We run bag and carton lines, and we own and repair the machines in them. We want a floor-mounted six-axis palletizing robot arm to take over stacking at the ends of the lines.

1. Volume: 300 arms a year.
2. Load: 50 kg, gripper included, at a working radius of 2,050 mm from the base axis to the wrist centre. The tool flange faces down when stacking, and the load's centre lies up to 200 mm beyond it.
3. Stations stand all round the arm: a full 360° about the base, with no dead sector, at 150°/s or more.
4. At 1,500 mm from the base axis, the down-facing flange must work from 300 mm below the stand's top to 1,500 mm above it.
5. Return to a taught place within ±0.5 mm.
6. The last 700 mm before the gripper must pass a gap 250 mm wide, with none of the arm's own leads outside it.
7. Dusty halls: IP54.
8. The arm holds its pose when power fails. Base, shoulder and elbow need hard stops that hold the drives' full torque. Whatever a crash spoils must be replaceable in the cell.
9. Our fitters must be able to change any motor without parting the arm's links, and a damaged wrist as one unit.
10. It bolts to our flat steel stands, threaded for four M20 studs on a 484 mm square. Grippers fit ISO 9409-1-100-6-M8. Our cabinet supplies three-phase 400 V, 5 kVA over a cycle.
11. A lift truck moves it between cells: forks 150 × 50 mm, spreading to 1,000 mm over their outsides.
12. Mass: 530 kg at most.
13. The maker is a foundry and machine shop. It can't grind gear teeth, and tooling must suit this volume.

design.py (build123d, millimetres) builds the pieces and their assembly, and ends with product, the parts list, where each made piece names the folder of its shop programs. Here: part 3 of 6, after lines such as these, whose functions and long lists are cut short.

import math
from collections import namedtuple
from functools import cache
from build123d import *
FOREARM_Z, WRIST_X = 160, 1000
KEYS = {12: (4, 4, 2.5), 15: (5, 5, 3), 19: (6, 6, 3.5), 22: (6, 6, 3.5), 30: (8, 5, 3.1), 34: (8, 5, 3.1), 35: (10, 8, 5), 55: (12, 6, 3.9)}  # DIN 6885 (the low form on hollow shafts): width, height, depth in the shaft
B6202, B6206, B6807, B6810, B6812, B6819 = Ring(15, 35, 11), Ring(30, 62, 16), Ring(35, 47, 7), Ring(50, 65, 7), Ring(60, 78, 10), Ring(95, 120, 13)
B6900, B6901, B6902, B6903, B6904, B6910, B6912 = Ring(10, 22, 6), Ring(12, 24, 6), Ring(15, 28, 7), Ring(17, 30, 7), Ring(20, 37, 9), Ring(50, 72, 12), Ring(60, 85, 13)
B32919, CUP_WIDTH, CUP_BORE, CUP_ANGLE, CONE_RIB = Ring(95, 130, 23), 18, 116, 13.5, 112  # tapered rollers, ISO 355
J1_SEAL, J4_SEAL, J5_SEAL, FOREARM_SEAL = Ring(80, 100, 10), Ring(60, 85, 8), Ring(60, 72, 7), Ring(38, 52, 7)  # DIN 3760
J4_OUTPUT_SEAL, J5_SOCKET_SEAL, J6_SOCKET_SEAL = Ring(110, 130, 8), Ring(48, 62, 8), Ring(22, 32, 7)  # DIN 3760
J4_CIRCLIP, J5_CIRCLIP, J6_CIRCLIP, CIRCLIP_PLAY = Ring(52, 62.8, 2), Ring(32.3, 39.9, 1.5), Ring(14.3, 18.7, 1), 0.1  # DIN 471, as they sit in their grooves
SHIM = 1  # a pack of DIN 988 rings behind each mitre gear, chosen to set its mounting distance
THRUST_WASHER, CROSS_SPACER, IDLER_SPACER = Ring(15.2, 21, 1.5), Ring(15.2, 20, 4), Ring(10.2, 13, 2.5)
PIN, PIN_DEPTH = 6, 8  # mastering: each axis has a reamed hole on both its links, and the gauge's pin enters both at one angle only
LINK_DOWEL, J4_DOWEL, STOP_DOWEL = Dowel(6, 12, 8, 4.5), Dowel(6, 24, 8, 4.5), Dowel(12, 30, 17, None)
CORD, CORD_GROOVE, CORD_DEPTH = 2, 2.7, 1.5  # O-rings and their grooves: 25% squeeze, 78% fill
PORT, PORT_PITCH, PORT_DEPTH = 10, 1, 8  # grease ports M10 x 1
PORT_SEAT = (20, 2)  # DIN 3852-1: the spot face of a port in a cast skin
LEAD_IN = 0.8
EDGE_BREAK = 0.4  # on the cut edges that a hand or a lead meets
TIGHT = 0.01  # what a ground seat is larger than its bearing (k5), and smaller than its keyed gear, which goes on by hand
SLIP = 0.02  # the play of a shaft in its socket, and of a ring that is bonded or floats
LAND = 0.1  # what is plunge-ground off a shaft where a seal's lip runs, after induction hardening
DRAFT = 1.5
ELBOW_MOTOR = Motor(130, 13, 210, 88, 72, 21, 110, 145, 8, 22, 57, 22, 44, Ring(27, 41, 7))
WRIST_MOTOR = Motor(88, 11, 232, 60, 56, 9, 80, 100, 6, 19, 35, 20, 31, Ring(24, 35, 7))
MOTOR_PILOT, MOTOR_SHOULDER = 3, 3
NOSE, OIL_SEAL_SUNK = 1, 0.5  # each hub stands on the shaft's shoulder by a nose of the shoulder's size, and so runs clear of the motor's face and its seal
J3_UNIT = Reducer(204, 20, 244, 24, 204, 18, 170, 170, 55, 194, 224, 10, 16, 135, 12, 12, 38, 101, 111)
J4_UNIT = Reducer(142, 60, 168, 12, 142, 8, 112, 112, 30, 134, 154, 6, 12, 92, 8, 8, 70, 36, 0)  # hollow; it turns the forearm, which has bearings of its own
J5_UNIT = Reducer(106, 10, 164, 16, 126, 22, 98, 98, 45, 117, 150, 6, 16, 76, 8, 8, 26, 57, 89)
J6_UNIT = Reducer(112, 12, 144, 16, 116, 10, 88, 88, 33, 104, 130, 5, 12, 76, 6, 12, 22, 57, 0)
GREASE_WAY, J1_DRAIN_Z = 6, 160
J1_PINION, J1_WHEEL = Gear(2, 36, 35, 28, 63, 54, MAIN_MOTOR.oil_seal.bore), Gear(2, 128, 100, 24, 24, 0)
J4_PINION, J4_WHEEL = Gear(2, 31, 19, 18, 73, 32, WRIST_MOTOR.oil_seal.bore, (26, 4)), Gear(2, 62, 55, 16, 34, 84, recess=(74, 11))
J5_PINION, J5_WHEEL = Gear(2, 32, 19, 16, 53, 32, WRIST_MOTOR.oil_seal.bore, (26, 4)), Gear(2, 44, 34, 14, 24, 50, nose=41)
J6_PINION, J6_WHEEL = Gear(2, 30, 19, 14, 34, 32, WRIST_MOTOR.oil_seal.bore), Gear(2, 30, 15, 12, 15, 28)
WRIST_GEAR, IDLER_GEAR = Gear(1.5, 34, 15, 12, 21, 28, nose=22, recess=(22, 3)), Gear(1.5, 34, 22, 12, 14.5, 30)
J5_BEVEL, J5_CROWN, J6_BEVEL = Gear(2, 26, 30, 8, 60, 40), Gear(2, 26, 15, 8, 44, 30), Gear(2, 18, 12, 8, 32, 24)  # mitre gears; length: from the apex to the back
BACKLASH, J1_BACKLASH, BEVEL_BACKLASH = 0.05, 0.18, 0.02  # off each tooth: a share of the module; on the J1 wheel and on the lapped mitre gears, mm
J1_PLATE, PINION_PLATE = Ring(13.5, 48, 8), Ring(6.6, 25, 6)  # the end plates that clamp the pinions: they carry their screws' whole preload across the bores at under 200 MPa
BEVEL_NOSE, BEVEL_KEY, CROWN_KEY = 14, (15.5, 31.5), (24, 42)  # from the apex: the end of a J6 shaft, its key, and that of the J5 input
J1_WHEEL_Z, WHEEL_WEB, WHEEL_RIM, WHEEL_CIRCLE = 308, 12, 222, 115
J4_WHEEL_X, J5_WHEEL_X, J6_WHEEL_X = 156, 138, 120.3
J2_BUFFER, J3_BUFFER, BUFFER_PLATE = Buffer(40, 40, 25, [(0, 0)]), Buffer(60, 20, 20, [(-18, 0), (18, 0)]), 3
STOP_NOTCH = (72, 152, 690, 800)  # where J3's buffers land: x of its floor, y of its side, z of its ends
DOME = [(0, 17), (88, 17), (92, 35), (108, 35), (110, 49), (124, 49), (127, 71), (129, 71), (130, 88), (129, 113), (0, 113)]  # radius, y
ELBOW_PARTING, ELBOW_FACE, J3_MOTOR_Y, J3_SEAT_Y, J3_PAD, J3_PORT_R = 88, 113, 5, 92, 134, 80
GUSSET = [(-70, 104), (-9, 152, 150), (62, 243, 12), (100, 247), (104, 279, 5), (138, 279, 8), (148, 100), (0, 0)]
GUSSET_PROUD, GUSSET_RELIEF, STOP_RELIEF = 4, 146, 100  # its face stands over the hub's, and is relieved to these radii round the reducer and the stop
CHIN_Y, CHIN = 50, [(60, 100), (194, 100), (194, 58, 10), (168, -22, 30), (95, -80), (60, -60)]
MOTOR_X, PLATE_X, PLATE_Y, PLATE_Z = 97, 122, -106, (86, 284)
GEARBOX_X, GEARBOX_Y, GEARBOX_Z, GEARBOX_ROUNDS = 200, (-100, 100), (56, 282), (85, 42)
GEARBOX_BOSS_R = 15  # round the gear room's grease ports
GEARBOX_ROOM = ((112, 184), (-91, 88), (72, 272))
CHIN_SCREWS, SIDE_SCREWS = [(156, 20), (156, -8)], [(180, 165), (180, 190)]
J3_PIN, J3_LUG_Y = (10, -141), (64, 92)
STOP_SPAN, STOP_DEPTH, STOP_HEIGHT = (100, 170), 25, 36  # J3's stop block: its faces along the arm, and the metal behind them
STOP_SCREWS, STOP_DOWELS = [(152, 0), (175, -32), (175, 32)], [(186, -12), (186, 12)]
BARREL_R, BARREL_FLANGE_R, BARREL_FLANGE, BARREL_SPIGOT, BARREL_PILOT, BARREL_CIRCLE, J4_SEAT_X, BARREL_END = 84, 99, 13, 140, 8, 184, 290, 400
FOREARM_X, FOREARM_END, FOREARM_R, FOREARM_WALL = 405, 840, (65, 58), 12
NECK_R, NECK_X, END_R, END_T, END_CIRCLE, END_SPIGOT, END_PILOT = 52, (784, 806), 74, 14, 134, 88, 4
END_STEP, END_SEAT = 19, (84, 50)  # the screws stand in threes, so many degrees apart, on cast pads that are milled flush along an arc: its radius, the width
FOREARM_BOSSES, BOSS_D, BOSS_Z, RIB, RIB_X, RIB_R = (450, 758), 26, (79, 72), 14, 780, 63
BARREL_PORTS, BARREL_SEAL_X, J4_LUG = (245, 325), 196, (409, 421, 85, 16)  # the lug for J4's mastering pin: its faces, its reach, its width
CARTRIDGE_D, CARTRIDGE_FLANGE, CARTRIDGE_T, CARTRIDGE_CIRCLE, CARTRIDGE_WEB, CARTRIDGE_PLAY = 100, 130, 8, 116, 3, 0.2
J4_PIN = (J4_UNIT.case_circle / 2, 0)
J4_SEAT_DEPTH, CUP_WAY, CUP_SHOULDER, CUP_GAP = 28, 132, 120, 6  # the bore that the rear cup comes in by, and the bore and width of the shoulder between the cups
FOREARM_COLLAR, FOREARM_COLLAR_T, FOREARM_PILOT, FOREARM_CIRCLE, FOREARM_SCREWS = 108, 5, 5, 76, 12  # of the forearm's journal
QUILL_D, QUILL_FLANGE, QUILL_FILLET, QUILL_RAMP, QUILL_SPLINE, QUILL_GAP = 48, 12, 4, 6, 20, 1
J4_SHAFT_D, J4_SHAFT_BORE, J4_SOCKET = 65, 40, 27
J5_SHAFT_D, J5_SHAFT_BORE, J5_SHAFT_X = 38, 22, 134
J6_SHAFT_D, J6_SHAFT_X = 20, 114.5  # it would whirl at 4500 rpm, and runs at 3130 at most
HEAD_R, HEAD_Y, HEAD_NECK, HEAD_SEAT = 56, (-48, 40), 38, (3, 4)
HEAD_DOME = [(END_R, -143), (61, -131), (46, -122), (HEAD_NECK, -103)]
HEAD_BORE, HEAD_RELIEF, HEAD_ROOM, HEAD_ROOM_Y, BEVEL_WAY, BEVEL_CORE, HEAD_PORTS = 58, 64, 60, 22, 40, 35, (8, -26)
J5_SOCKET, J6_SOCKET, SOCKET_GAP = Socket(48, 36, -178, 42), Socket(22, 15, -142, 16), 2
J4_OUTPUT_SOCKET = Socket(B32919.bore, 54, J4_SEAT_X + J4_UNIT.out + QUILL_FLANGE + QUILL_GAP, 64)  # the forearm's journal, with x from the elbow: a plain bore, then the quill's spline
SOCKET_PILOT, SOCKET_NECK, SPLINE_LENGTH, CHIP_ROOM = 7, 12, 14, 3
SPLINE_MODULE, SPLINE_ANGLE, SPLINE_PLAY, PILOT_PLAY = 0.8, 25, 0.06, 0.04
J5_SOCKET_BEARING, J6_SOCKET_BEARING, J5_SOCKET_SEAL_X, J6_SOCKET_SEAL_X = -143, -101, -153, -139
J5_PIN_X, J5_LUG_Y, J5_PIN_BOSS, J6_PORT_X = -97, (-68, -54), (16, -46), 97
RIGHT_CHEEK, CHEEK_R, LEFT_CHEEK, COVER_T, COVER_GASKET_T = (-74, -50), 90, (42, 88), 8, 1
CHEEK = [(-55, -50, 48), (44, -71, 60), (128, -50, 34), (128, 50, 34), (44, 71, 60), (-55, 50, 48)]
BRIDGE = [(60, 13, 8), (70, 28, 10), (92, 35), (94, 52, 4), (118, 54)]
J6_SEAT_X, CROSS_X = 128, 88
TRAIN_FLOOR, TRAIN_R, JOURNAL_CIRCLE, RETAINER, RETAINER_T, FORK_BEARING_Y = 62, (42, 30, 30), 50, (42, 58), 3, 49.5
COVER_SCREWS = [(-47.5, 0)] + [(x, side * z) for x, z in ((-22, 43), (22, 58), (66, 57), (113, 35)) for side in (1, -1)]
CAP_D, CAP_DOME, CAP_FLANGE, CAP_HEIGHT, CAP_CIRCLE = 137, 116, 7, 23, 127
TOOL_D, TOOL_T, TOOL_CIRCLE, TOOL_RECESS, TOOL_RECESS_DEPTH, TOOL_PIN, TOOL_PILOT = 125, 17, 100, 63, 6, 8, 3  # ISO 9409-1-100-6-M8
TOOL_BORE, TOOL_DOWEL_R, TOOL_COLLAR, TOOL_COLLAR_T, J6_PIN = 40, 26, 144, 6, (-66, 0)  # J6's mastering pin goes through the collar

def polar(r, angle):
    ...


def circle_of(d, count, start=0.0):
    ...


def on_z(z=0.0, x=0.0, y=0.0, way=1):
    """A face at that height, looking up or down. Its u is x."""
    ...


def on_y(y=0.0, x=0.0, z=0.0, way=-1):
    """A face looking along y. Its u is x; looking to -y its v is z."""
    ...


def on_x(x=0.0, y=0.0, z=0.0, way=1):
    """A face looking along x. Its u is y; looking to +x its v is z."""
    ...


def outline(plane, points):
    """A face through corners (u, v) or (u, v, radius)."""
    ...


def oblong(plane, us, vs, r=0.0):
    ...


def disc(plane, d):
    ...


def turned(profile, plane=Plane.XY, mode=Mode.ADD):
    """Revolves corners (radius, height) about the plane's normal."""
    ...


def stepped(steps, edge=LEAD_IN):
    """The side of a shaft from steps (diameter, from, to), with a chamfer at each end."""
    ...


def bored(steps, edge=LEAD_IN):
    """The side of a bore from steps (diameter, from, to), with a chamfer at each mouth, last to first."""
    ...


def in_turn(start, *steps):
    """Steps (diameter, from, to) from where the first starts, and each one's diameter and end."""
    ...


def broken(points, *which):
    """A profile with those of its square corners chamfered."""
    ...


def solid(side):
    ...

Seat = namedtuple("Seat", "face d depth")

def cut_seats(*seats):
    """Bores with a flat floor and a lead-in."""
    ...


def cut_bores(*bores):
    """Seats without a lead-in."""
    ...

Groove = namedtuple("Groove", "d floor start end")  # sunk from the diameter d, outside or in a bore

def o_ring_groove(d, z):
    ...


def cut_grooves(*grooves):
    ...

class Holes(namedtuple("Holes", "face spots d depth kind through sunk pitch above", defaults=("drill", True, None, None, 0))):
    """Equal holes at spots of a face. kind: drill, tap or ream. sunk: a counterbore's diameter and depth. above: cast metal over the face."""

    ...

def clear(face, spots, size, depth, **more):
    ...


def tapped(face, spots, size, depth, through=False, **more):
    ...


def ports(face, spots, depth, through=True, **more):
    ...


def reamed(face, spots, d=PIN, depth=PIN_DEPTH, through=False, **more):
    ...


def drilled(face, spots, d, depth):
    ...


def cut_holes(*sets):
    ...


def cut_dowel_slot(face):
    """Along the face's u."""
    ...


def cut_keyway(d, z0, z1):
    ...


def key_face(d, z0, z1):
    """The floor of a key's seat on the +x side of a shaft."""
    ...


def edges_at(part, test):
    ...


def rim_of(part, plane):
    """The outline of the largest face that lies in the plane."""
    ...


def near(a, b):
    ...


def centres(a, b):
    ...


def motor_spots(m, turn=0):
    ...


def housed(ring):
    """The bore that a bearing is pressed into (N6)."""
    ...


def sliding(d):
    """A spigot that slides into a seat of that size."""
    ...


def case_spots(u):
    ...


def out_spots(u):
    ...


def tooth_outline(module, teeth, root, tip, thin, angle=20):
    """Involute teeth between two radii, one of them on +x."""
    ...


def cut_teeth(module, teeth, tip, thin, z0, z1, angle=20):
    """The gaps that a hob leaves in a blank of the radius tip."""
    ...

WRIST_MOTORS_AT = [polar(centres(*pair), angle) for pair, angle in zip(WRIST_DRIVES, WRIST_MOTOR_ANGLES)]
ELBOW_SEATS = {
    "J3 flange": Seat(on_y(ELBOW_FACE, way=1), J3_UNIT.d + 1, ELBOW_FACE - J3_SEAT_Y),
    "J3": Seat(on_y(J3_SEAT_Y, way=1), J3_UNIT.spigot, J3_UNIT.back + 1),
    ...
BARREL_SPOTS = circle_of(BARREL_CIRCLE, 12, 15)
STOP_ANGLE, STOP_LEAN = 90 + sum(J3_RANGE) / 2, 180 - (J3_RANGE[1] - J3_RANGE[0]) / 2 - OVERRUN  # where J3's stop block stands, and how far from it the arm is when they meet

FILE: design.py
STOP_PAD = Plane(on_y(ELBOW_FACE, way=1).location * Rot(0, 0, -STOP_ANGLE))
ELBOW_HOLES = {
    "J3": tapped(on_y(J3_SEAT_Y, way=1), case_spots(J3_UNIT), 10, 19),
    "J3 motor": tapped(on_y(J3_MOTOR_Y), motor_spots(ELBOW_MOTOR), 8, 15),
    "J3 ports": ports(on_y(DOME[0][1]), [(0, -J3_PORT_R), (J3_PORT_R, 0)], 38, sunk=PORT_SEAT),
    "motors": tapped(on_x(MOTOR_X, 0, FOREARM_Z, -1), [(y + u, v - z) for y, z in WRIST_MOTORS_AT for u, v in motor_spots(WRIST_MOTOR)], 6, 11),
    "barrel": tapped(on_x(GEARBOX_X, 0, FOREARM_Z), BARREL_SPOTS, 6, 14),
    "gearbox ports": ports(on_y(GEARBOX_Y[0] - 5), [(146, 232), (146, 150)], GEARBOX_ROOM[1][0] - GEARBOX_Y[0] + 6),
    "chin": tapped(on_y(CHIN_Y), CHIN_SCREWS, 6, ELBOW_FACE - CHIN_Y, True),
    "side": tapped(on_y(GEARBOX_Y[0]), SIDE_SCREWS, 6, GEARBOX_ROOM[1][0] - GEARBOX_Y[0], True),
    "stop": tapped(STOP_PAD, STOP_SCREWS, 12, 21),
    "stop dowels": reamed(STOP_PAD, STOP_DOWELS, STOP_DOWEL.d, STOP_DOWEL.fast),
    "barrel dowel": reamed(on_x(GEARBOX_X, 0, FOREARM_Z), [(0, BARREL_CIRCLE / 2)], LINK_DOWEL.d, LINK_DOWEL.fast),
    "J3 pin": reamed(on_y(J3_LUG_Y[0]), [J3_PIN], PIN, J3_LUG_Y[1] - J3_LUG_Y[0], True),
}


def stop_spot(along, behind, side):
    """A spot of the stop block, so far along the arm and so far behind a buffer's seat."""
    (a, b), (c, d) = polar(along, STOP_LEAN), polar(STOP_NOTCH[0] + J3_BUFFER.t + behind, STOP_LEAN - 90)
    return a + c, side * (b + d)


def stop_outline(plane, grow=0):
    half = [(STOP_SPAN[0] - grow, -grow), (STOP_SPAN[1] + grow, -grow), (STOP_SPAN[1] + grow, STOP_DEPTH)]
    return outline(plane, [(*stop_spot(*p, side), 2) for side in (-1, 1) for p in half[::-side]])


def drawn_from_parting(points, *ys, edge=4):
    """A block of the elbow housing, drawn from its parting to each of the ys, with round edges."""
    parting = outline(on_y(ELBOW_PARTING), points)
    with BuildPart() as block:
        for y in ys:
            extrude(parting, ELBOW_PARTING - y, taper=0.8 if y < 0 else DRAFT)
        fillet(edges_at(block.part, lambda p: any(near(p.Y, y) for y in ys)), edge)
    return block.part


def gearbox_block():
    """Round on the right, where the pinions lie."""
    (y0, y1), (z0, z1) = GEARBOX_Y, GEARBOX_Z
    with BuildPart() as block:
        extrude(outline(on_x(MOTOR_X), [(y1, z0 + 4, 10), (y1, z1 - 4, 10), (ELBOW_PARTING, z1), (y0, z1 - 3, GEARBOX_ROUNDS[1]), (y0, z0 + 3, GEARBOX_ROUNDS[0]), (ELBOW_PARTING, z0)]), GEARBOX_X - MOTOR_X)
        extrude(outline(on_z(z0), [(MOTOR_X, y0), (MOTOR_X + 9, y0), (MOTOR_X + 6, ELBOW_PARTING), (MOTOR_X + 7, y1), (MOTOR_X, y1)]), z1 - z0, mode=Mode.SUBTRACT)
    return block.part


@cache
def elbow_body():
    p0, p1 = PLATE_Z
    with BuildPart() as housing:
        add(drawn_from_parting(GUSSET, ELBOW_FACE + GUSSET_PROUD, edge=3))
        for u, r in ((0, GUSSET_RELIEF), (STOP_SPAN[1], STOP_RELIEF)):
            turned([(0, 0), (r, 0), (r + 3 * GUSSET_PROUD, 2 * GUSSET_PROUD), (0, 2 * GUSSET_PROUD)], Plane(STOP_PAD.location * Pos(u, 0)), Mode.SUBTRACT)
        turned([(r, y, 2.5 * (k in (1, 3, 5))) for k, (r, y) in enumerate(DOME)], on_y(way=1))
        extrude(oblong(on_y(DOME[2][1] + 1), (-J3_PAD / 2 - 1, J3_PAD / 2 + 1), (-J3_PAD / 2 - 1, J3_PAD / 2 + 1), 12), DOME[2][1] + 1 - J3_MOTOR_Y, taper=2)
        add(drawn_from_parting(CHIN, CHIN_Y, ELBOW_FACE))
        add(gearbox_block())
        plate = drawn_from_parting([(MOTOR_X - 12, p0, 6), (PLATE_X + 3, p0, 6), (PLATE_X + 3, p1, 6), (MOTOR_X - 12, p1, 6)], PLATE_Y)
        add(plate.split(on_x(MOTOR_X)))
        for place in ELBOW_HOLES["gearbox ports"].places():
            turned([(0, 0), (GEARBOX_BOSS_R, 0, 2), (GEARBOX_BOSS_R + 1, -10), (0, -10)], Plane(place))
        add(drawn_from_parting([(-16, -120), (-8, -151, 3), (28, -151, 3), (36, -120)], *J3_LUG_Y, edge=1.5))  # lug for J3's mastering pin
        extrude(stop_outline(STOP_PAD.offset(ELBOW_PARTING - ELBOW_FACE), 3), ELBOW_FACE - ELBOW_PARTING, taper=DRAFT)
    return housing.part


@cache
def elbow_rooms():
    """The room of the J3 reducer and that of the wrist's gears.."""
    (x0, x1), ys, zs = GEARBOX_ROOM
    spigot, flange = J3_UNIT.spigot / 2 - 3, J3_UNIT.d / 2 - 2.5
    with BuildPart() as round_room:
        turned([(0, J3_MOTOR_Y), (ELBOW_MOTOR.pilot / 2 - 4, J3_MOTOR_Y), (ELBOW_MOTOR.pilot / 2 - 2, 30), (70, 34, 5), (74, 52), (spigot, 54, 8), (spigot, J3_SEAT_Y + 3), (flange, J3_SEAT_Y + 3), (flange, ELBOW_FACE), (0, ELBOW_FACE)], on_y(way=1))
    with BuildPart() as gear_room:
        extrude(outline(on_x(x0), [(ys[0], zs[0] + 20, 45), (-10, zs[0] + 4, 60), (ys[1] - 20, zs[0] + 14, 30), (ys[1], FOREARM_Z, 30), (ys[1], zs[1] - 4, 30), (ys[0], zs[1], 35)]), x1 - x0)
        fillet(gear_room.faces().filter_by(Plane.YZ).edges(), 2)
        for name, (face, d, depth) in ELBOW_SEATS.items():
            if not name.startswith("J3"):
                extrude(disc(face, d - 6), -depth - 2)
    return round_room.part, gear_room.part


def make_elbow_housing():
    with BuildPart() as housing:
        add(elbow_body())
        for name in ("barrel", "J3 motor"):
            chamfer(rim_of(housing.part, ELBOW_SEATS[name].face).edges(), EDGE_BREAK)
        add(list(elbow_rooms()), mode=Mode.SUBTRACT)
        cut_seats(*ELBOW_SEATS.values())
        cut_holes(*ELBOW_HOLES.values())
    return housing.part


J3_BUFFER_FACES = [Plane((*stop_spot(STOP_SPAN[1] - J3_BUFFER.length / 2, 0, side), STOP_HEIGHT - J3_BUFFER.width / 2), (*polar(1, side * STOP_LEAN), 0), (*polar(1, side * (STOP_LEAN + 90)), 0)) for side in (1, -1)]
STOP_HOLES = {"screws": clear(on_z(STOP_HEIGHT), STOP_SCREWS, 12, STOP_HEIGHT, sunk=(20, 13)), "dowels": reamed(on_z(STOP_HEIGHT), STOP_DOWELS, STOP_DOWEL.d, STOP_HEIGHT, True),  # reamed with the housing
              **{f"buffer {k + 1}": tapped(face, J3_BUFFER.screws, 6, 11) for k, face in enumerate(J3_BUFFER_FACES)}}


def make_j3_stop():
    """Its buffers land in the upper arm's notches at both ends of J3's travel: 26 kN at the drive's peak torque.."""
    with BuildPart() as block:
        extrude(stop_outline(Plane.XY), STOP_HEIGHT)
        cut_holes(*STOP_HOLES.values())
    return block.part


# ================================================================ forearm: each piece along its z, which is the forearm's x
BARREL_START, BARREL_SEAT = GEARBOX_X - BARREL_PILOT, J4_SEAT_X - J4_SEAT_DEPTH
J4_BEARING_X = BARREL_START + J4_SEAL.width + CARTRIDGE_WEB
BARREL_SHOULDER = J4_BEARING_X + B6912.width + CARTRIDGE_PLAY
BARREL_WALL_END = BARREL_SHOULDER + 5
BARREL_RIM = [(BARREL_FLANGE_R, GEARBOX_X), (BARREL_FLANGE_R, GEARBOX_X + BARREL_FLANGE)]
BARREL_OUTSIDE = broken([(sliding(BARREL_SPIGOT) / 2 - LEAD_IN, BARREL_START), (sliding(BARREL_SPIGOT) / 2, BARREL_START + LEAD_IN), (sliding(BARREL_SPIGOT) / 2, GEARBOX_X), *BARREL_RIM,
                         (BARREL_R, GEARBOX_X + BARREL_FLANGE), (BARREL_R, J4_SEAT_X - EDGE_BREAK), (BARREL_R - EDGE_BREAK, J4_SEAT_X)], *BARREL_RIM)
BARREL_FRONT_BORE = [(J4_UNIT.spigot / 2 + LEAD_IN, J4_SEAT_X), (J4_UNIT.spigot / 2, J4_SEAT_X - LEAD_IN), (J4_UNIT.spigot / 2, BARREL_SEAT)]
BARREL_HOLLOW = [(BARREL_R - 10, BARREL_SEAT - 12, 6), (BARREL_R - 10, BARREL_WALL_END, 8), (B6912.d / 2 - 4, BARREL_WALL_END)]
BARREL_REAR_BORE = [(B6912.d / 2 - 4, BARREL_SHOULDER), (CARTRIDGE_D / 2, BARREL_SHOULDER), (CARTRIDGE_D / 2, BARREL_START + LEAD_IN), (CARTRIDGE_D / 2 + LEAD_IN, BARREL_START)]
CARTRIDGE_SPOTS = circle_of(CARTRIDGE_CIRCLE, 4, 45)
BARREL_HOLES = {"elbow": clear(on_z(GEARBOX_X + BARREL_FLANGE), BARREL_SPOTS, 6, BARREL_FLANGE), "reducer": tapped(on_z(J4_SEAT_X), case_spots(J4_UNIT), 6, 22),
                "dowel": reamed(on_z(J4_SEAT_X), [J4_PIN], J4_DOWEL.d, J4_DOWEL.fast),
                "cartridge": tapped(on_z(BARREL_START, way=-1), CARTRIDGE_SPOTS, 6, 14)}
BARREL_PORT_HOLES = ports(on_x(BARREL_R), [(0, BARREL_PORTS[0])], 11, sunk=(16, 1))  # for the J4 reducer's grease
BARREL_SLOT = Plane((0, BARREL_CIRCLE / 2, GEARBOX_X), (0, 1, 0), (0, 0, -1))
BARREL_SEAL = o_ring_groove(BARREL_SPIGOT, BARREL_SEAL_X)


def make_j4_housing():
    with BuildPart() as barrel:
        turned(BARREL_OUTSIDE + BARREL_FRONT_BORE + BARREL_HOLLOW + BARREL_REAR_BORE)
        cut_grooves(BARREL_SEAL)
        cut_holes(*BARREL_HOLES.values(), BARREL_PORT_HOLES)
        cut_dowel_slot(BARREL_SLOT)
    return barrel.part


CARTRIDGE_START, CARTRIDGE_END = BARREL_START - CARTRIDGE_T, J4_BEARING_X + B6912.width - 0.5
CARTRIDGE = (stepped(in_turn(CARTRIDGE_START, (CARTRIDGE_FLANGE, BARREL_START), (sliding(CARTRIDGE_D), CARTRIDGE_END)))
             + bored(in_turn(CARTRIDGE_START, (J4_WHEEL.hub + 4, BARREL_START), (J4_SEAL.d, J4_BEARING_X - CARTRIDGE_WEB), (B6912.d - 7, J4_BEARING_X), (housed(B6912), CARTRIDGE_END)), 0.5))
CARTRIDGE_SEAL = o_ring_groove(CARTRIDGE_D, BARREL_START + 6)
CARTRIDGE_HOLES = clear(on_z(CARTRIDGE_START, way=-1), CARTRIDGE_SPOTS, 6, CARTRIDGE_T)


def make_bearing_cartridge():
    """The steel seat of the bearing that locates the three long shafts, so that its fit holds when the aluminium is hot. The outer ring is shut in
    between its web and the housing's shoulder."""
    with BuildPart() as cartridge:
        turned(CARTRIDGE)
        cut_grooves(CARTRIDGE_SEAL)
        cut_holes(CARTRIDGE_HOLES)
    return cartridge.part


# The forearm's journal runs in two tapered roller bearings, back to back, which take its weight and tilt. They are packed at assembly, and share the reducer's grease.
BEARING_HOUSING_X, QUILL_X, FOREARM_SEAT = J4_SEAT_X + J4_UNIT.flange, J4_SEAT_X + J4_UNIT.out, FOREARM_X + FOREARM_PILOT
REAR_CONE_X = J4_OUTPUT_SOCKET.mouth + FOREARM_COLLAR_T
CUP_SHOULDER_X = REAR_CONE_X + B32919.width
FRONT_CONE_X = CUP_SHOULDER_X + CUP_GAP + B32919.width
BEARING_HOUSING = (stepped([(2 * BARREL_R, BEARING_HOUSING_X, BARREL_END)])
                   + bored(in_turn(BEARING_HOUSING_X, (sliding(J4_UNIT.nose) + SLIP, BEARING_HOUSING_X + J4_UNIT.nose_length + 1), (CUP_WAY, CUP_SHOULDER_X - CUP_WIDTH - LEAD_IN))
                           + in_turn(CUP_SHOULDER_X - CUP_WIDTH, (housed(B32919), CUP_SHOULDER_X), (CUP_SHOULDER, CUP_SHOULDER_X + CUP_GAP), (housed(B32919), BARREL_END))))  # inside
BEARING_HOUSING_HOLES = {"screws": clear(on_z(BARREL_END), case_spots(J4_UNIT), J4_UNIT.case_screw, BARREL_END - BEARING_HOUSING_X),
                         "J4 pin": reamed(on_z(BARREL_END), [J4_PIN]),
                         "port": ports(on_x(BARREL_R), [(0, BARREL_PORTS[1])], BARREL_R - CUP_WAY / 2 + 1, sunk=BARREL_PORT_HOLES.sunk)}
BEARING_HOUSING_SLOT = on_z(BEARING_HOUSING_X, *J4_PIN, -1)


def make_forearm_bearing_housing():
    """The front of the barrel. It centres the reducer by its nose, and the case's screws draw both onto the J4 housing."""
    with BuildPart() as housing:
        turned(BEARING_HOUSING)
        cut_holes(*BEARING_HOUSING_HOLES.values())
        cut_dowel_slot(BEARING_HOUSING_SLOT)
    return housing.part


SLEEVE_X, SLEEVE_O_RING = FRONT_CONE_X + SHIM, B32919.bore + 3
SEAL_SLEEVE = (stepped([(J4_OUTPUT_SEAL.bore - LAND, SLEEVE_X, FOREARM_X)])
               + bored(in_turn(SLEEVE_X, (B32919.bore, FOREARM_X - CORD_DEPTH), (SLEEVE_O_RING + 2 * CORD, FOREARM_X)), 0.3))


def make_seal_sleeve():
    """The land of J4's output seal, with a rebate for the O-ring that seals it to the forearm.."""
    with BuildPart() as sleeve:
        turned(SEAL_SLEEVE)
    return sleeve.part


FOREARM_FLANGE, FOREARM_BORE, FOREARM_MOUTH = FOREARM_END - END_T, J5_SHAFT_D / 2 + 4, J5_SOCKET.d / 2 + 4
FOREARM_SPOTS = circle_of(FOREARM_CIRCLE, FOREARM_SCREWS, 180 / FOREARM_SCREWS)
END_GROUPS = (45, 135, 225, 315)
END_SPOTS = [polar(END_CIRCLE / 2, angle + step) for angle in END_GROUPS for step in (-END_STEP, 0, END_STEP)]
FOREARM_SKIN = [(FOREARM_R[0], FOREARM_X), (FOREARM_R[0], FOREARM_X + 50), (FOREARM_R[1], NECK_X[0], 30), (NECK_R, NECK_X[1], 20)]
FOREARM_HOLLOW = [(FOREARM_MOUTH, FOREARM_END - 14), (NECK_R - FOREARM_WALL, FOREARM_END - 22, 6), (NECK_R - FOREARM_WALL, NECK_X[1] - 4), (FOREARM_R[1] - FOREARM_WALL, NECK_X[0] - 4),
                  (FOREARM_R[0] - FOREARM_WALL, FOREARM_SEAT + 36, 8), (FOREARM_BORE, FOREARM_SEAT + 32, 5)]
FOREARM_SLOT = on_z(FOREARM_END, END_CIRCLE / 2)
FOREARM_HOLES = {"journal": tapped(on_z(FOREARM_SEAT, way=-1), FOREARM_SPOTS, 8, 24),
                 "wrist": clear(on_z(FOREARM_END), END_SPOTS, 6, END_T),
                 "J4 pin": reamed(on_z(J4_LUG[0], way=-1), [J4_PIN], PIN, J4_LUG[1] - J4_LUG[0], True),
                 **{f"boss {k + 1}": tapped(on_y(y, 0, x, 1), [(0, 0)], 8, 12) for k, (x, y) in enumerate(zip(FOREARM_BOSSES, BOSS_Z))}}


def forearm_trimmings():
    """The ribs behind the wrist flange, the two bosses on top and the lug for the mastering pin."""
    with BuildPart() as parts:
        with BuildSketch(on_z(RIB_X)):
            with PolarLocations(NECK_R - 1.5, 4):
                Trapezoid(RIB, END_R - NECK_R + 2, 86, rotation=-90, align=(Align.CENTER, Align.MIN))
        extrude(amount=FOREARM_FLANGE + 1 - RIB_X)
        turned(solid([(FOREARM_R[1] - 1, RIB_X), (RIB_R, RIB_X + 2, 2), (END_R - 1, FOREARM_FLANGE + 1)]), mode=Mode.INTERSECT)
        for x, y in zip(FOREARM_BOSSES, BOSS_Z):
            turned([(0, 0), (BOSS_D / 2, 0, 2), (BOSS_D / 2 + 1.5, -18), (0, -18)], on_y(y, 0, x, 1))
        start, end, reach, width = J4_LUG
        extrude(oblong(on_y(), (FOREARM_R[0] - 5, reach), (start, end), 2), width / 2, both=True, taper=2)
    return parts.part


def make_forearm():
    with BuildPart() as forearm:
        turned([(FOREARM_BORE, FOREARM_X), *FOREARM_SKIN, (NECK_R, FOREARM_FLANGE, 2), (END_R - EDGE_BREAK, FOREARM_FLANGE), (END_R, FOREARM_FLANGE + EDGE_BREAK),
                (END_R, FOREARM_END - EDGE_BREAK), (END_R - EDGE_BREAK, FOREARM_END), (END_SPIGOT / 2 - 0.01, FOREARM_END),
                (END_SPIGOT / 2 - 0.01, FOREARM_END + END_PILOT - LEAD_IN), (END_SPIGOT / 2 - 0.01 - LEAD_IN, FOREARM_END + END_PILOT), (FOREARM_MOUTH, FOREARM_END + END_PILOT), *FOREARM_HOLLOW])
        add(forearm_trimmings())
        cut_seats(Seat(on_z(FOREARM_X, way=-1), J4_OUTPUT_SOCKET.d, FOREARM_PILOT), Seat(on_z(FOREARM_SEAT, way=-1), FOREARM_SEAL.d, FOREARM_SEAL.width))
        cut_holes(*FOREARM_HOLES.values())
        cut_dowel_slot(FOREARM_SLOT)
    return forearm.part


# ---------------------------------------------------------------- shafts: profile, key seats (diameter, from, to), a circlip and where it bears, holes, grooves
Shaft = namedtuple("Shaft", "profile keys circlip holes grooves", defaults=([], None, [], []))


def seated(ring, z):
    """The step of a shaft that a bearing at z is pressed on."""
    return ring.bore + TIGHT, z + ring.width


def bonded(ring, z):
    """The step of a bore that a bearing at z is bonded into, so that nothing squeezes its thin outer ring."""
    return ring.d + SLIP, z + ring.width


def spline_span(s, x=0):
    """Where the teeth of a socket start and end, if the wrist's centre is at x."""
    start = x + s.mouth + SOCKET_PILOT + SOCKET_NECK
    return start, start + SPLINE_LENGTH


def spline_d(s, modules):
    """The diameter that lies so many modules outside the pitch circle."""
    return round(SPLINE_MODULE * (s.teeth + 2 * modules), 2)

def spline_end(s):
    """The steps at the front of a long shaft: its pilot and its spline."""
    return (s.bore - PILOT_PLAY, WRIST_X + s.mouth + SOCKET_PILOT), (spline_d(s, 1), spline_span(s, WRIST_X)[1] - 1)


def spline_grooves(s):
    """For the O-ring in the pilot, and the neck that the hob runs out in."""
    mouth = WRIST_X + s.mouth
    return [o_ring_groove(s.bore, mouth + SOCKET_PILOT / 2), Groove(s.bore, spline_d(s, -1.5), mouth + SOCKET_PILOT, spline_span(s, WRIST_X)[0])]


def chip_room(s):
    end = spline_span(s)[1]
    return Groove(spline_d(s, -0.5), s.bore, end, end + CHIP_ROOM)


def socket_side(s, floor):
    """A socket's bore before it is broached, from its floor to its mouth."""
    r, minor, start = s.bore / 2, spline_d(s, -0.5) / 2, spline_span(s)[0]
    return [(minor, floor), (minor, start + 0.5), (r, start - 1), (r, s.mouth + 1), (r + 1, s.mouth)]


def socket_outline(s):
    """What the broach cuts."""
    return tooth_outline(SPLINE_MODULE, s.teeth, spline_d(s, -0.7) / 2, spline_d(s, 1.15) / 2, 0, SPLINE_ANGLE)


# Each long shaft is located by its rear bearing; its wheel is pushed on over a key, against a shoulder, and kept by a circlip.
J4_HUB_X, J4_INPUT_X = J4_WHEEL_X + J4_WHEEL.length, J4_SEAT_X - J4_UNIT.back
J4_END_X, J5_REAR_X, J6_REAR_X, J6_HUB_X = J4_INPUT_X + J4_SOCKET - SOCKET_GAP, J5_WHEEL_X + J5_WHEEL.length, J5_SHAFT_X, J6_WHEEL_X + J6_WHEEL.face - J6_WHEEL.length
J5_MOUTH_X, J6_MOUTH_X, J5_LAND = WRIST_X + J5_SOCKET.mouth, WRIST_X + J6_SOCKET.mouth, (FOREARM_SEAT - 6, FOREARM_SEAT + 12)
J4_SHAFT = Shaft(stepped(in_turn(J5_REAR_X, (J4_WHEEL.bore - TIGHT, J4_HUB_X), (J4_SEAL.bore - LAND, J4_BEARING_X), seated(B6912, J4_BEARING_X), (J4_SHAFT_D, J4_INPUT_X - 0.5), (J4_WHEEL.bore - TIGHT, J4_END_X)), 0.5)
                 + bored(in_turn(J5_REAR_X, bonded(B6807, J5_REAR_X), (J4_SHAFT_BORE, J4_END_X)), 0.3),
                 [(J4_WHEEL.bore, end - 19, end - 1) for end in (J4_HUB_X, J4_END_X - 2)], (J4_CIRCLIP, J4_WHEEL_X + J4_WHEEL.recess[1]))
J5_SHAFT = Shaft(stepped(in_turn(J5_SHAFT_X, (J5_WHEEL.bore - TIGHT, J5_REAR_X), seated(B6807, J5_REAR_X), (J5_SHAFT_D, J5_LAND[0]), (FOREARM_SEAL.bore - LAND, J5_LAND[1]),
                                 (J5_SHAFT_D, J5_MOUTH_X - SOCKET_GAP), *spline_end(J5_SOCKET)), 0.5)
                 + bored(in_turn(J6_REAR_X, bonded(B6902, J6_REAR_X), (J5_SHAFT_BORE, spline_end(J5_SOCKET)[1][1])), 0.3),
                 [(J5_WHEEL.bore, J5_REAR_X - 19, J5_REAR_X - 1)], (J5_CIRCLIP, J5_WHEEL_X), grooves=spline_grooves(J5_SOCKET))
J6_SHAFT = Shaft(solid(stepped(in_turn(J6_SHAFT_X, (J6_WHEEL.bore - TIGHT, J6_REAR_X), seated(B6902, J6_REAR_X), (J6_SHAFT_D, J6_MOUTH_X - SOCKET_GAP), *spline_end(J6_SOCKET)), 0.5)),
                 [(J6_WHEEL.bore, J6_HUB_X + 1, J6_HUB_X + 15)], (J6_CIRCLIP, J6_HUB_X), grooves=spline_grooves(J6_SOCKET))

# The wrist's own shafts, about its centre: each runs in two bearings that stand 60 to 70 mm apart. A lip seal on each socket keeps the wrist's grease out of the forearm.
J5_FRONT_X, J6_FRONT_X, BEVEL_END = -J5_BEVEL.length - SHIM - B6206.width, -J6_BEVEL.length - SHIM - B6901.width, -J6_BEVEL.length - SHIM
J6_SEAL_END, J6_SOCKET_FLOOR = J6_SOCKET_SEAL_X + J6_SOCKET_SEAL.width, chip_room(J6_SOCKET).end + 1
J5_BEVEL_SHAFT = Shaft(stepped(in_turn(J5_SOCKET.mouth, (J5_SOCKET.d, J5_SOCKET_SEAL_X - 3), (J5_SOCKET_SEAL.bore - LAND, J5_SOCKET_BEARING), seated(B6910, J5_SOCKET_BEARING), (55, J5_SOCKET_BEARING + B6910.width + 5),
                                       (38, J5_FRONT_X), seated(B6206, J5_FRONT_X), (J5_BEVEL.bore - TIGHT, BEVEL_END)), 0.5)
                       + bored(in_turn(chip_room(J5_SOCKET).end, (J6_SOCKET_SEAL.d, J6_SEAL_END), (B6902.d + 1, J6_SOCKET_BEARING), bonded(B6902, J6_SOCKET_BEARING), (22, J6_SOCKET_BEARING + B6902.width + 2),
                                       (18, J6_FRONT_X), bonded(B6901, J6_FRONT_X)), 0.3) + socket_side(J5_SOCKET, chip_room(J5_SOCKET).end)[1:],
                       [(J5_BEVEL.bore, 1 - J5_BEVEL.length, 19 - J5_BEVEL.length)], grooves=[chip_room(J5_SOCKET)])
J6_NOSE_X = -BEVEL_NOSE - 0.5  # this gear's hub lies inside J5's, out of a key's reach, so an end screw clamps it on its shims
J6_BEVEL_SHAFT = Shaft(stepped(in_turn(J6_SOCKET.mouth, (J6_SOCKET_SEAL.bore - LAND, J6_SEAL_END + 3), (J6_SOCKET.d, J6_SOCKET_BEARING - 2), (19, J6_SOCKET_BEARING), seated(B6902, J6_SOCKET_BEARING),
                                       (14.5, J6_FRONT_X), seated(B6901, J6_FRONT_X), (J6_BEVEL.bore - TIGHT, J6_NOSE_X)), 0.5)
                       + [(0, J6_NOSE_X), (0, J6_SOCKET_FLOOR), *socket_side(J6_SOCKET, J6_SOCKET_FLOOR)],
                       [(J6_BEVEL.bore, -BEVEL_KEY[1], -BEVEL_KEY[0])], holes=[tapped(on_z(J6_NOSE_X), [(0, 0)], 5, 12)], grooves=[chip_room(J6_SOCKET)])
CROSS_BEARINGS, CROSS_END = (HEAD_Y[1] - HEAD_SEAT[1], TRAIN_FLOOR - B6202.width), TRAIN_FLOOR + WRIST_GEAR.length - WRIST_GEAR.recess[1]
CROSS_SHAFT = Shaft(solid(stepped(in_turn(BEVEL_NOSE, (J6_BEVEL.bore - TIGHT, J6_BEVEL.length + SHIM), (19, CROSS_BEARINGS[0]), seated(B6202, CROSS_BEARINGS[1]), (WRIST_GEAR.bore - TIGHT, CROSS_END - 0.5)), 0.5)),
                    [(J6_BEVEL.bore, *BEVEL_KEY), (WRIST_GEAR.bore, TRAIN_FLOOR + 2, TRAIN_FLOOR + 16)], holes=[tapped(on_z(CROSS_END - 0.5), [(0, 0)], 5, 12)])  # its end screw clamps the gear and both inner rings
TRAIN_Y = TRAIN_FLOOR + WRIST_GEAR.length - WRIST_GEAR.face
IDLER_BEARINGS = (TRAIN_Y, TRAIN_Y + B6900.width + IDLER_SPACER.width)
IDLER_PIN = Shaft(solid(stepped([(B6900.bore + 2 * TIGHT, TRAIN_FLOOR - 14, TRAIN_FLOOR), (13.5, TRAIN_FLOOR, TRAIN_Y), (B6900.bore + TIGHT, TRAIN_Y, LEFT_CHEEK[1])], 0.5)))  # the cover keeps it in
HEAD_END = FOREARM_END - WRIST_X
BEARING_SPACER = Shaft(stepped([(B6910.d - 0.1, HEAD_END + END_PILOT, J5_SOCKET_BEARING)], 0.5)  # it holds the outer seal, and is faced to take up the J5 bevel shaft's end float
                       + bored(in_turn(HEAD_END + END_PILOT, (J5_SOCKET.d + 4, J5_SOCKET_SEAL_X), (J5_SOCKET_SEAL.d, J5_SOCKET_SEAL_X + J5_SOCKET_SEAL.width), (65, J5_SOCKET_BEARING)), 0.5),
                       grooves=[o_ring_groove(B6910.d, J5_SOCKET_SEAL_X + 4)])
END_PLATES = {plate: stepped([(plate.d, 0, plate.width)], 0.3) + [(plate.bore / 2, plate.width), (plate.bore / 2, 0)] for plate in (J1_PLATE, PINION_PLATE)}


def circlip_groove(s):
    clip, z = s.circlip
    return Groove(round(2 * s.profile[2][0]), clip.bore, z - clip.width - CIRCLIP_PLAY, z)


def make_shaft(s, spline=None, socket=None):
    with BuildPart() as shaft:
        turned(s.profile)
        cut_grooves(*s.grooves, *([circlip_groove(s)] if s.circlip else []))
        for d, z0, z1 in s.keys:
            extrude(key_face(d, z0, z1), KEYS[d][1], mode=Mode.SUBTRACT)
        if spline:
            cut_teeth(SPLINE_MODULE, spline.teeth, spline_d(spline, 1) / 2, SPLINE_PLAY, *spline_span(spline, WRIST_X), SPLINE_ANGLE)
        if socket:
            start, end = spline_span(socket)
            extrude(Face(socket_outline(socket)).moved(Pos(0, 0, start - 2)), end - start + 3, dir=(0, 0, 1), mode=Mode.SUBTRACT)
        cut_holes(*s.holes)
    return shaft.part


def make_j4_shaft():
    return make_shaft(J4_SHAFT)


def make_j5_shaft():
    return make_shaft(J5_SHAFT, spline=J5_SOCKET)


def make_j6_shaft():
    return make_shaft(J6_SHAFT, spline=J6_SOCKET)


def make_cross_shaft():
    return make_shaft(CROSS_SHAFT)


def make_idler_pin():
    return make_shaft(IDLER_PIN)


def make_j5_bevel_shaft():
    return make_shaft(J5_BEVEL_SHAFT, socket=J5_SOCKET)


def make_j6_bevel_shaft():
    return make_shaft(J6_BEVEL_SHAFT, socket=J6_SOCKET)


def make_bearing_spacer():
    return make_shaft(BEARING_SPACER)


def make_j1_pinion_plate():
    return make_shaft(Shaft(END_PLATES[J1_PLATE]))


def make_pinion_plate():
    return make_shaft(Shaft(END_PLATES[PINION_PLATE]))


QUILL_ROOT, QUILL_TEETH = QUILL_X + QUILL_FLANGE, (FOREARM_SEAT - SOCKET_GAP - QUILL_SPLINE, FOREARM_SEAT - SOCKET_GAP)
QUILL_TIP, QUILL_MINOR = spline_d(J4_OUTPUT_SOCKET, 1) / 2, spline_d(J4_OUTPUT_SOCKET, -0.5) / 2
FOREARM_JOURNAL = (stepped(in_turn(J4_OUTPUT_SOCKET.mouth, (FOREARM_COLLAR, REAR_CONE_X), (J4_OUTPUT_SOCKET.d + 2 * TIGHT, FRONT_CONE_X), (sliding(J4_OUTPUT_SOCKET.d), FOREARM_SEAT)))
                   + bored([(J4_OUTPUT_SOCKET.bore, J4_OUTPUT_SOCKET.mouth, QUILL_TEETH[0] - 1), (2 * QUILL_MINOR, QUILL_TEETH[0] + 0.5, FOREARM_SEAT)]))
FOREARM_JOURNAL_HOLES = clear(on_z(J4_OUTPUT_SOCKET.mouth, way=-1), FOREARM_SPOTS, 8, FOREARM_SEAT - J4_OUTPUT_SOCKET.mouth, sunk=(15, 9))


def make_forearm_journal():
    """Bolted to the forearm's hub, it draws the cones together between its collar and the seal sleeve.."""
    with BuildPart() as journal:
        turned(FOREARM_JOURNAL)
        extrude(Face(socket_outline(J4_OUTPUT_SOCKET)).moved(Pos(0, 0, FOREARM_SEAT)), QUILL_SPLINE + 2 * SOCKET_GAP, dir=(0, 0, -1), mode=Mode.SUBTRACT)
        cut_holes(FOREARM_JOURNAL_HOLES)
    return journal.part


QUILL = (stepped([(J4_UNIT.out_d, QUILL_X, QUILL_ROOT)]) + [(QUILL_D / 2, QUILL_ROOT, QUILL_FILLET), (QUILL_D / 2, QUILL_TEETH[0] - QUILL_RAMP), (QUILL_TIP, QUILL_TEETH[0])]
         + stepped([(2 * QUILL_TIP, *QUILL_TEETH)])[2:] + bored([(J4_SHAFT_BORE, QUILL_X, QUILL_TEETH[1])]))
QUILL_HOLES = tapped(on_z(QUILL_X, way=-1), out_spots(J4_UNIT), J4_UNIT.out_screw, QUILL_FLANGE, True)


def make_j4_quill():
    """Takes the torque from the reducer's carrier to the journal. Its thin neck bends, and so keeps the forearm's tilt off the reducer.."""
    with BuildPart() as quill:
        turned(QUILL)
        cut_teeth(SPLINE_MODULE, J4_OUTPUT_SOCKET.teeth, QUILL_TIP, SPLINE_PLAY, QUILL_TEETH[0] - QUILL_RAMP, QUILL_TEETH[1], SPLINE_ANGLE)
        cut_holes(QUILL_HOLES)
    return quill.part


# ---------------------------------------------------------------- spur gears: the teeth from z = 0, the hub beyond, a tooth and the keyway on +x
def gear_blank(g):
    tip = g.module * (g.teeth + 2)
    if g is J1_WHEEL:
        return stepped([(tip, 0, g.face)], 0.5) + [(WHEEL_RIM / 2, g.face), (WHEEL_RIM / 2 - 4, WHEEL_WEB)] + bored([(g.bore, 0, WHEEL_WEB)])
    hub = [(g.hub, g.length - NOSE), (g.nose, g.length)] if g.nose else [(g.hub, g.length)]
    if g is IDLER_GEAR:  # a shoulder between its two outer rings
        bore = [(housed(B6900), B6900.width), (g.bore - 3, g.length - B6900.width), (housed(B6900), g.length)]
    else:  # the pinions slide onto their motors
        bore = [g.recess] * bool(g.recess) + [(g.bore + TIGHT * (g in (J1_PINION, J4_PINION, J5_PINION, J6_PINION)), g.length)]
    return stepped(in_turn(0, (tip, g.face), *hub), 0.5) + bored(in_turn(0, *bore), 0.5)


def thinning(g):
    return J1_BACKLASH if g is J1_WHEEL else BACKLASH * g.module


def plate_seat(g):
    """Where a pinion's end plate lies, from its motor's face."""
    return MOTOR_SHOULDER + g.length - (g.recess[1] if g.recess else 0)


WHEEL_HOLES = clear(on_z(WHEEL_WEB), circle_of(WHEEL_CIRCLE, 6), 8, WHEEL_WEB)


@cache
def make_gear(g):
    with BuildPart() as gear:
        turned(gear_blank(g))
        cut_teeth(g.module, g.teeth, g.module * (g.teeth / 2 + 1), thinning(g), 0, g.face)
        if g is J1_WHEEL:
            cut_holes(WHEEL_HOLES)
        elif g is not IDLER_GEAR:
            cut_keyway(g.bore, 0, g.length)
    return gear.part


def make_j1_wheel():
    return make_gear(J1_WHEEL)


def make_j1_pinion():
    return make_gear(J1_PINION)


def make_j4_wheel():
    return make_gear(J4_WHEEL)


def make_j4_pinion():
    return make_gear(J4_PINION)


def make_j5_wheel():
    return make_gear(J5_WHEEL)


def make_j5_pinion():
    return make_gear(J5_PINION)


def make_j6_wheel():
    return make_gear(J6_WHEEL)


def make_j6_pinion():
    return make_gear(J6_PINION)


def make_wrist_gear():
    return make_gear(WRIST_GEAR)


def make_idler_gear():
    return make_gear(IDLER_GEAR)


# ================================================================ wrist housing: x along the forearm, y to the left
JOURNAL_SPOTS, RELIEF_X = circle_of(JOURNAL_CIRCLE, 4, 45), J5_SOCKET_BEARING + B6910.width + 0.5
HEAD_SEATS = {
    "forearm": Seat(on_x(HEAD_END, way=-1), END_SPIGOT, END_PILOT + 0.3),
    "socket bearing": Seat(on_x(HEAD_END + END_PILOT + 0.3, way=-1), housed(B6910), RELIEF_X - HEAD_END - END_PILOT - 0.3),
    "J5": Seat(on_y(HEAD_Y[0]), J5_UNIT.out_d, HEAD_SEAT[0]),
    "journal": Seat(on_y(HEAD_Y[1], way=1), B6812.bore, HEAD_SEAT[1]),
}
HEAD_BORES = {
    "relief": Seat(on_x(RELIEF_X, way=-1), HEAD_RELIEF, J5_FRONT_X - RELIEF_X),
    "bearing": Seat(on_x(J5_FRONT_X, way=-1), housed(B6206), B6206.width),
    "mitre": Seat(on_y(CROSS_BEARINGS[0], way=1), BEVEL_WAY, CROSS_BEARINGS[0] - HEAD_ROOM_Y),
}
HEAD_HOLES = {
    "forearm": tapped(on_x(HEAD_END, way=-1), END_SPOTS, 6, 13),
    "J5": tapped(on_y(HEAD_Y[0] + HEAD_SEAT[0]), out_spots(J5_UNIT), 8, 14),
    "journal": tapped(on_y(CROSS_BEARINGS[0], way=1), JOURNAL_SPOTS, 5, CROSS_BEARINGS[0] - HEAD_ROOM_Y, True),
    "dowel": reamed(on_x(HEAD_END, way=-1), [(END_CIRCLE / 2, 0)], LINK_DOWEL.d, LINK_DOWEL.fast),
    "J5 pin": reamed(on_y(J5_PIN_BOSS[1]), [(J5_PIN_X, 0)]),
    # Grease goes in through the J5 carrier to the cap, comes back through the reducer and over the mitre gears, and leaves by the outlet
    "outlet": ports(on_z(HEAD_R), [(0, HEAD_PORTS[0])], HEAD_R - HEAD_ROOM / 2 + 1, sunk=PORT_SEAT),
    "inlet": ports(on_z(HEAD_R), [(0, HEAD_PORTS[1])], HEAD_R - J5_UNIT.out_circle / 2 + 1, False, sunk=PORT_SEAT),
    "grease way": drilled(on_y(HEAD_Y[0] + HEAD_SEAT[0]), [(0, J5_UNIT.out_circle / 2)], GREASE_WAY, HEAD_PORTS[1] - HEAD_Y[0] - HEAD_SEAT[0]),
}


@cache
def head_body():
    y0, y1 = HEAD_Y
    with BuildPart() as head:
        turned([(0, HEAD_END), (HEAD_DOME[0][0], HEAD_END), *[(r, x, round_) for (r, x), round_ in zip(HEAD_DOME, (4, 0, 15, 25))], (HEAD_NECK, -20), (0, -20)], on_x())
        turned([(0, y0), (HEAD_R, y0, 3), (HEAD_R, y1, 3), (0, y1)], on_y(way=1))
        turned([(0, 0), (J5_PIN_BOSS[0] / 2, -0.3, 1.5), (J5_PIN_BOSS[0] / 2 + 2, -12), (0, -12)], on_y(J5_PIN_BOSS[1], J5_PIN_X))
    return head.part


@cache
def head_room():
    with BuildPart() as room:
        turned([(0, HEAD_END), (HEAD_BORE / 2, HEAD_END), (HEAD_BORE / 2, 0, 2), (0, 0)], on_x())
        turned([(0, HEAD_Y[0]), (HEAD_ROOM / 2, HEAD_Y[0]), (HEAD_ROOM / 2, HEAD_ROOM_Y, 4), (BEVEL_CORE / 2, HEAD_ROOM_Y), (BEVEL_CORE / 2, HEAD_Y[1]), (0, HEAD_Y[1])], on_y(way=1))
    return room.part


def make_wrist_housing():
    with BuildPart() as head:
        add(head_body())
        add(head_room(), mode=Mode.SUBTRACT)
        cut_seats(*HEAD_SEATS.values())
        cut_bores(*HEAD_BORES.values())
        cut_holes(*HEAD_HOLES.values())
    return head.part


def cross_bore(end):
    """The seats of a cross shaft's two bearings, and the shoulder between them."""
    return bored(in_turn(CROSS_BEARINGS[0], (housed(B6202), CROSS_BEARINGS[0] + B6202.width), (B6202.d - 5, CROSS_BEARINGS[1]), (housed(B6202), end)), 0.5)


JOURNAL = stepped(in_turn(CROSS_BEARINGS[0], (sliding(B6812.bore), LEFT_CHEEK[0]), (J5_SEAL.bore - LAND, FORK_BEARING_Y), (B6812.bore + TIGHT, TRAIN_FLOOR))) + cross_bore(TRAIN_FLOOR)
BEARING_RETAINER = stepped(in_turn(CROSS_BEARINGS[0], (sliding(RETAINER[0]), TRAIN_FLOOR), (RETAINER[1], TRAIN_FLOOR + RETAINER_T)), 0.5) + cross_bore(TRAIN_FLOOR + RETAINER_T)
RETAINER_HOLES = clear(on_z(TRAIN_FLOOR + RETAINER_T), JOURNAL_SPOTS, 4, RETAINER_T)
JOURNAL_HOLES = clear(on_z(TRAIN_FLOOR), JOURNAL_SPOTS, 5, TRAIN_FLOOR - CROSS_BEARINGS[0])


def make_wrist_journal():
    """Carries the fork's far bearing outside and the cross shaft inside.."""
    with BuildPart() as journal:
        turned(JOURNAL)
        cut_holes(JOURNAL_HOLES)
    return journal.part


def make_bearing_retainer():
    """The outer cross shaft goes into the fork in it, with its bearings and its mitre gear.."""
    with BuildPart() as ring:
        turned(BEARING_RETAINER)
        cut_holes(RETAINER_HOLES)
    return ring.part


# ================================================================ wrist fork: x toward the tool flange, y to the left
IDLER_AT = (CROSS_X / 2, math.sqrt(centres(WRIST_GEAR, IDLER_GEAR) ** 2 - (CROSS_X / 2) ** 2))
TRAIN = [(0, 0), IDLER_AT, (CROSS_X, 0)]
FORK_SEATS = {
    "J5": Seat(on_y(RIGHT_CHEEK[0]), J5_UNIT.nose, RIGHT_CHEEK[1] - RIGHT_CHEEK[0] + 0.5),
    "bearing": Seat(on_y(TRAIN_FLOOR, way=1), housed(B6812), TRAIN_FLOOR - FORK_BEARING_Y),
    "seal": Seat(on_y(FORK_BEARING_Y, way=1), J5_SEAL.d, FORK_BEARING_Y - LEFT_CHEEK[0] + 0.5),
    "cross": Seat(on_y(TRAIN_FLOOR, CROSS_X, 0, 1), RETAINER[0], TRAIN_FLOOR),
    "J6": Seat(on_x(J6_SEAT_X), J6_UNIT.spigot, J6_UNIT.back + 1),
}
MITRE_ROOM = Seat(on_x(J6_SEAT_X - J6_UNIT.back - 1), BEVEL_WAY, J6_SEAT_X - J6_UNIT.back - 1 - CROSS_X)
FORK_HOLES = {
    "J5": tapped(on_y(RIGHT_CHEEK[0]), case_spots(J5_UNIT), 6, 22),
    "J6": tapped(on_x(J6_SEAT_X), case_spots(J6_UNIT), 5, 10.5),
    "cover": tapped(on_y(LEFT_CHEEK[1], way=1), COVER_SCREWS, 4, 9),
    "retainer": tapped(on_y(TRAIN_FLOOR, CROSS_X, 0, 1), JOURNAL_SPOTS, 4, 11),
    "idler": Holes(on_y(TRAIN_FLOOR, *IDLER_AT, 1), [(0, 0)], B6900.bore, TRAIN_FLOOR - LEFT_CHEEK[0], "ream"),
    "J5 pin": reamed(on_y(J5_LUG_Y[0]), [(J5_PIN_X, 0)], PIN, J5_LUG_Y[1] - J5_LUG_Y[0], True),
    "J6 pin": reamed(on_x(J6_SEAT_X), [J6_PIN]),
    # Grease goes in over the last mitre pair, through the J6 reducer, and leaves by the plug in its carrier
    "inlet": ports(on_y(RIGHT_CHEEK[0]), [(J6_PORT_X, 0)], PORT_DEPTH + 2, False),
    "grease way": Holes(on_y(RIGHT_CHEEK[0]), [(J6_PORT_X, 0)], GREASE_WAY, 1 - RIGHT_CHEEK[0] - BEVEL_WAY / 2),
}


@cache
def fork_body():
    (r0, r1), (l0, l1), boss = RIGHT_CHEEK, LEFT_CHEEK, J6_UNIT.d / 2
    heel = polar(CHEEK_R, 72)
    with BuildPart() as fork:
        with BuildSketch(on_y(r1)):
            with BuildLine():
                ThreePointArc(heel, (-CHEEK_R, 0), (heel[0], -heel[1]))
                FilletPolyline(heel, (J6_SEAT_X - 5, 52), (J6_SEAT_X - 3, 0), (J6_SEAT_X - 5, -52), (heel[0], -heel[1]), radius=20)
            make_face()
        extrude(amount=r1 - r0)
        fillet(edges_at(fork.part, lambda p: near(p.Y, r0) or near(p.Y, r1)), 3)
        extrude(outline(on_y(J5_LUG_Y[1]), [(4 - CHEEK_R, -14), (-CHEEK_R - 14, -6, 3), (-CHEEK_R - 14, 6, 3), (4 - CHEEK_R, 14)]), J5_LUG_Y[1] - J5_LUG_Y[0])  # lug for J5's mastering pin
        extrude(outline(on_y(l1), CHEEK), l1 - l0)
        extrude(outline(on_y(l0 + 2), BRIDGE + [(x, -z, *r) for x, z, *r in BRIDGE[::-1]]), l0 - r1 + 4)
        turned([(0, J6_SEAT_X - 24), (boss - 19, J6_SEAT_X - 24), (boss, J6_SEAT_X - 14, 3), (boss, J6_SEAT_X), (0, J6_SEAT_X)], on_x())
    return fork.part


def make_wrist_fork():
    with BuildPart() as fork:
        add(fork_body())
        for (x, z), r in zip(TRAIN, TRAIN_R):  # the room of the spur gears
            extrude(disc(on_y(TRAIN_FLOOR, x, z, 1), 2 * r), LEFT_CHEEK[1] - TRAIN_FLOOR, mode=Mode.SUBTRACT)
        cut_seats(*FORK_SEATS.values())
        cut_bores(MITRE_ROOM)
        cut_holes(*FORK_HOLES.values())
    return fork.part


COVER_HOLES = {"screws": clear(on_z(COVER_T), COVER_SCREWS, 4, COVER_T), "ports": ports(on_z(COVER_T), [(0, -28), (CROSS_X, -20)], COVER_T)}


def make_wrist_cover():
    with BuildPart() as cover:
        extrude(outline(Plane.XY, CHEEK), COVER_T)
        chamfer(cover.edges().group_by(Axis.Z)[-1], 2)
        cut_holes(*COVER_HOLES.values())
    return cover.part


def make_cover_gasket():
    with BuildPart() as gasket:
        extrude(outline(Plane.XY, CHEEK), COVER_GASKET_T)
        for (x, z), r in zip(TRAIN, TRAIN_R):
            extrude(disc(on_z(0, x, -z), 2 * r), COVER_GASKET_T, mode=Mode.SUBTRACT)
        cut_holes(clear(on_z(COVER_GASKET_T), COVER_SCREWS, 4, COVER_GASKET_T))
    return gasket.part


J5_CAP = [(CAP_D / 2, 0), (CAP_D / 2, CAP_FLANGE - 1), (CAP_D / 2 - 1, CAP_FLANGE), (CAP_DOME / 2, CAP_FLANGE), (CAP_DOME / 2, CAP_HEIGHT - 4), (CAP_DOME / 2 - 4, CAP_HEIGHT), (0, CAP_HEIGHT),
          (0, CAP_HEIGHT - 6), (J5_UNIT.spigot / 2 - 2, CAP_HEIGHT - 6), (J5_UNIT.spigot / 2, CAP_HEIGHT - 8), (J5_UNIT.spigot / 2, LEAD_IN), (J5_UNIT.spigot / 2 + LEAD_IN, 0)]
CAP_HOLES = clear(on_z(CAP_FLANGE), circle_of(CAP_CIRCLE, 8), 4, CAP_FLANGE)


def make_j5_cap():
    with BuildPart() as cap:
        turned(J5_CAP)
        cut_holes(CAP_HOLES)
    return cap.part

TOOL_FLANGE = (broken(stepped(in_turn(0, (TOOL_COLLAR, TOOL_COLLAR_T), (TOOL_D, TOOL_T)), 1), (TOOL_COLLAR / 2, TOOL_COLLAR_T))
               + broken(bored(in_turn(0, (J6_UNIT.out_d, TOOL_PILOT), (TOOL_BORE, TOOL_T - TOOL_RECESS_DEPTH), (TOOL_RECESS, TOOL_T)), 0.5), (TOOL_BORE / 2, TOOL_PILOT), (TOOL_BORE / 2, TOOL_T - TOOL_RECESS_DEPTH)))
TOOL_SLOT = on_z(TOOL_PILOT, TOOL_DOWEL_R, way=-1)
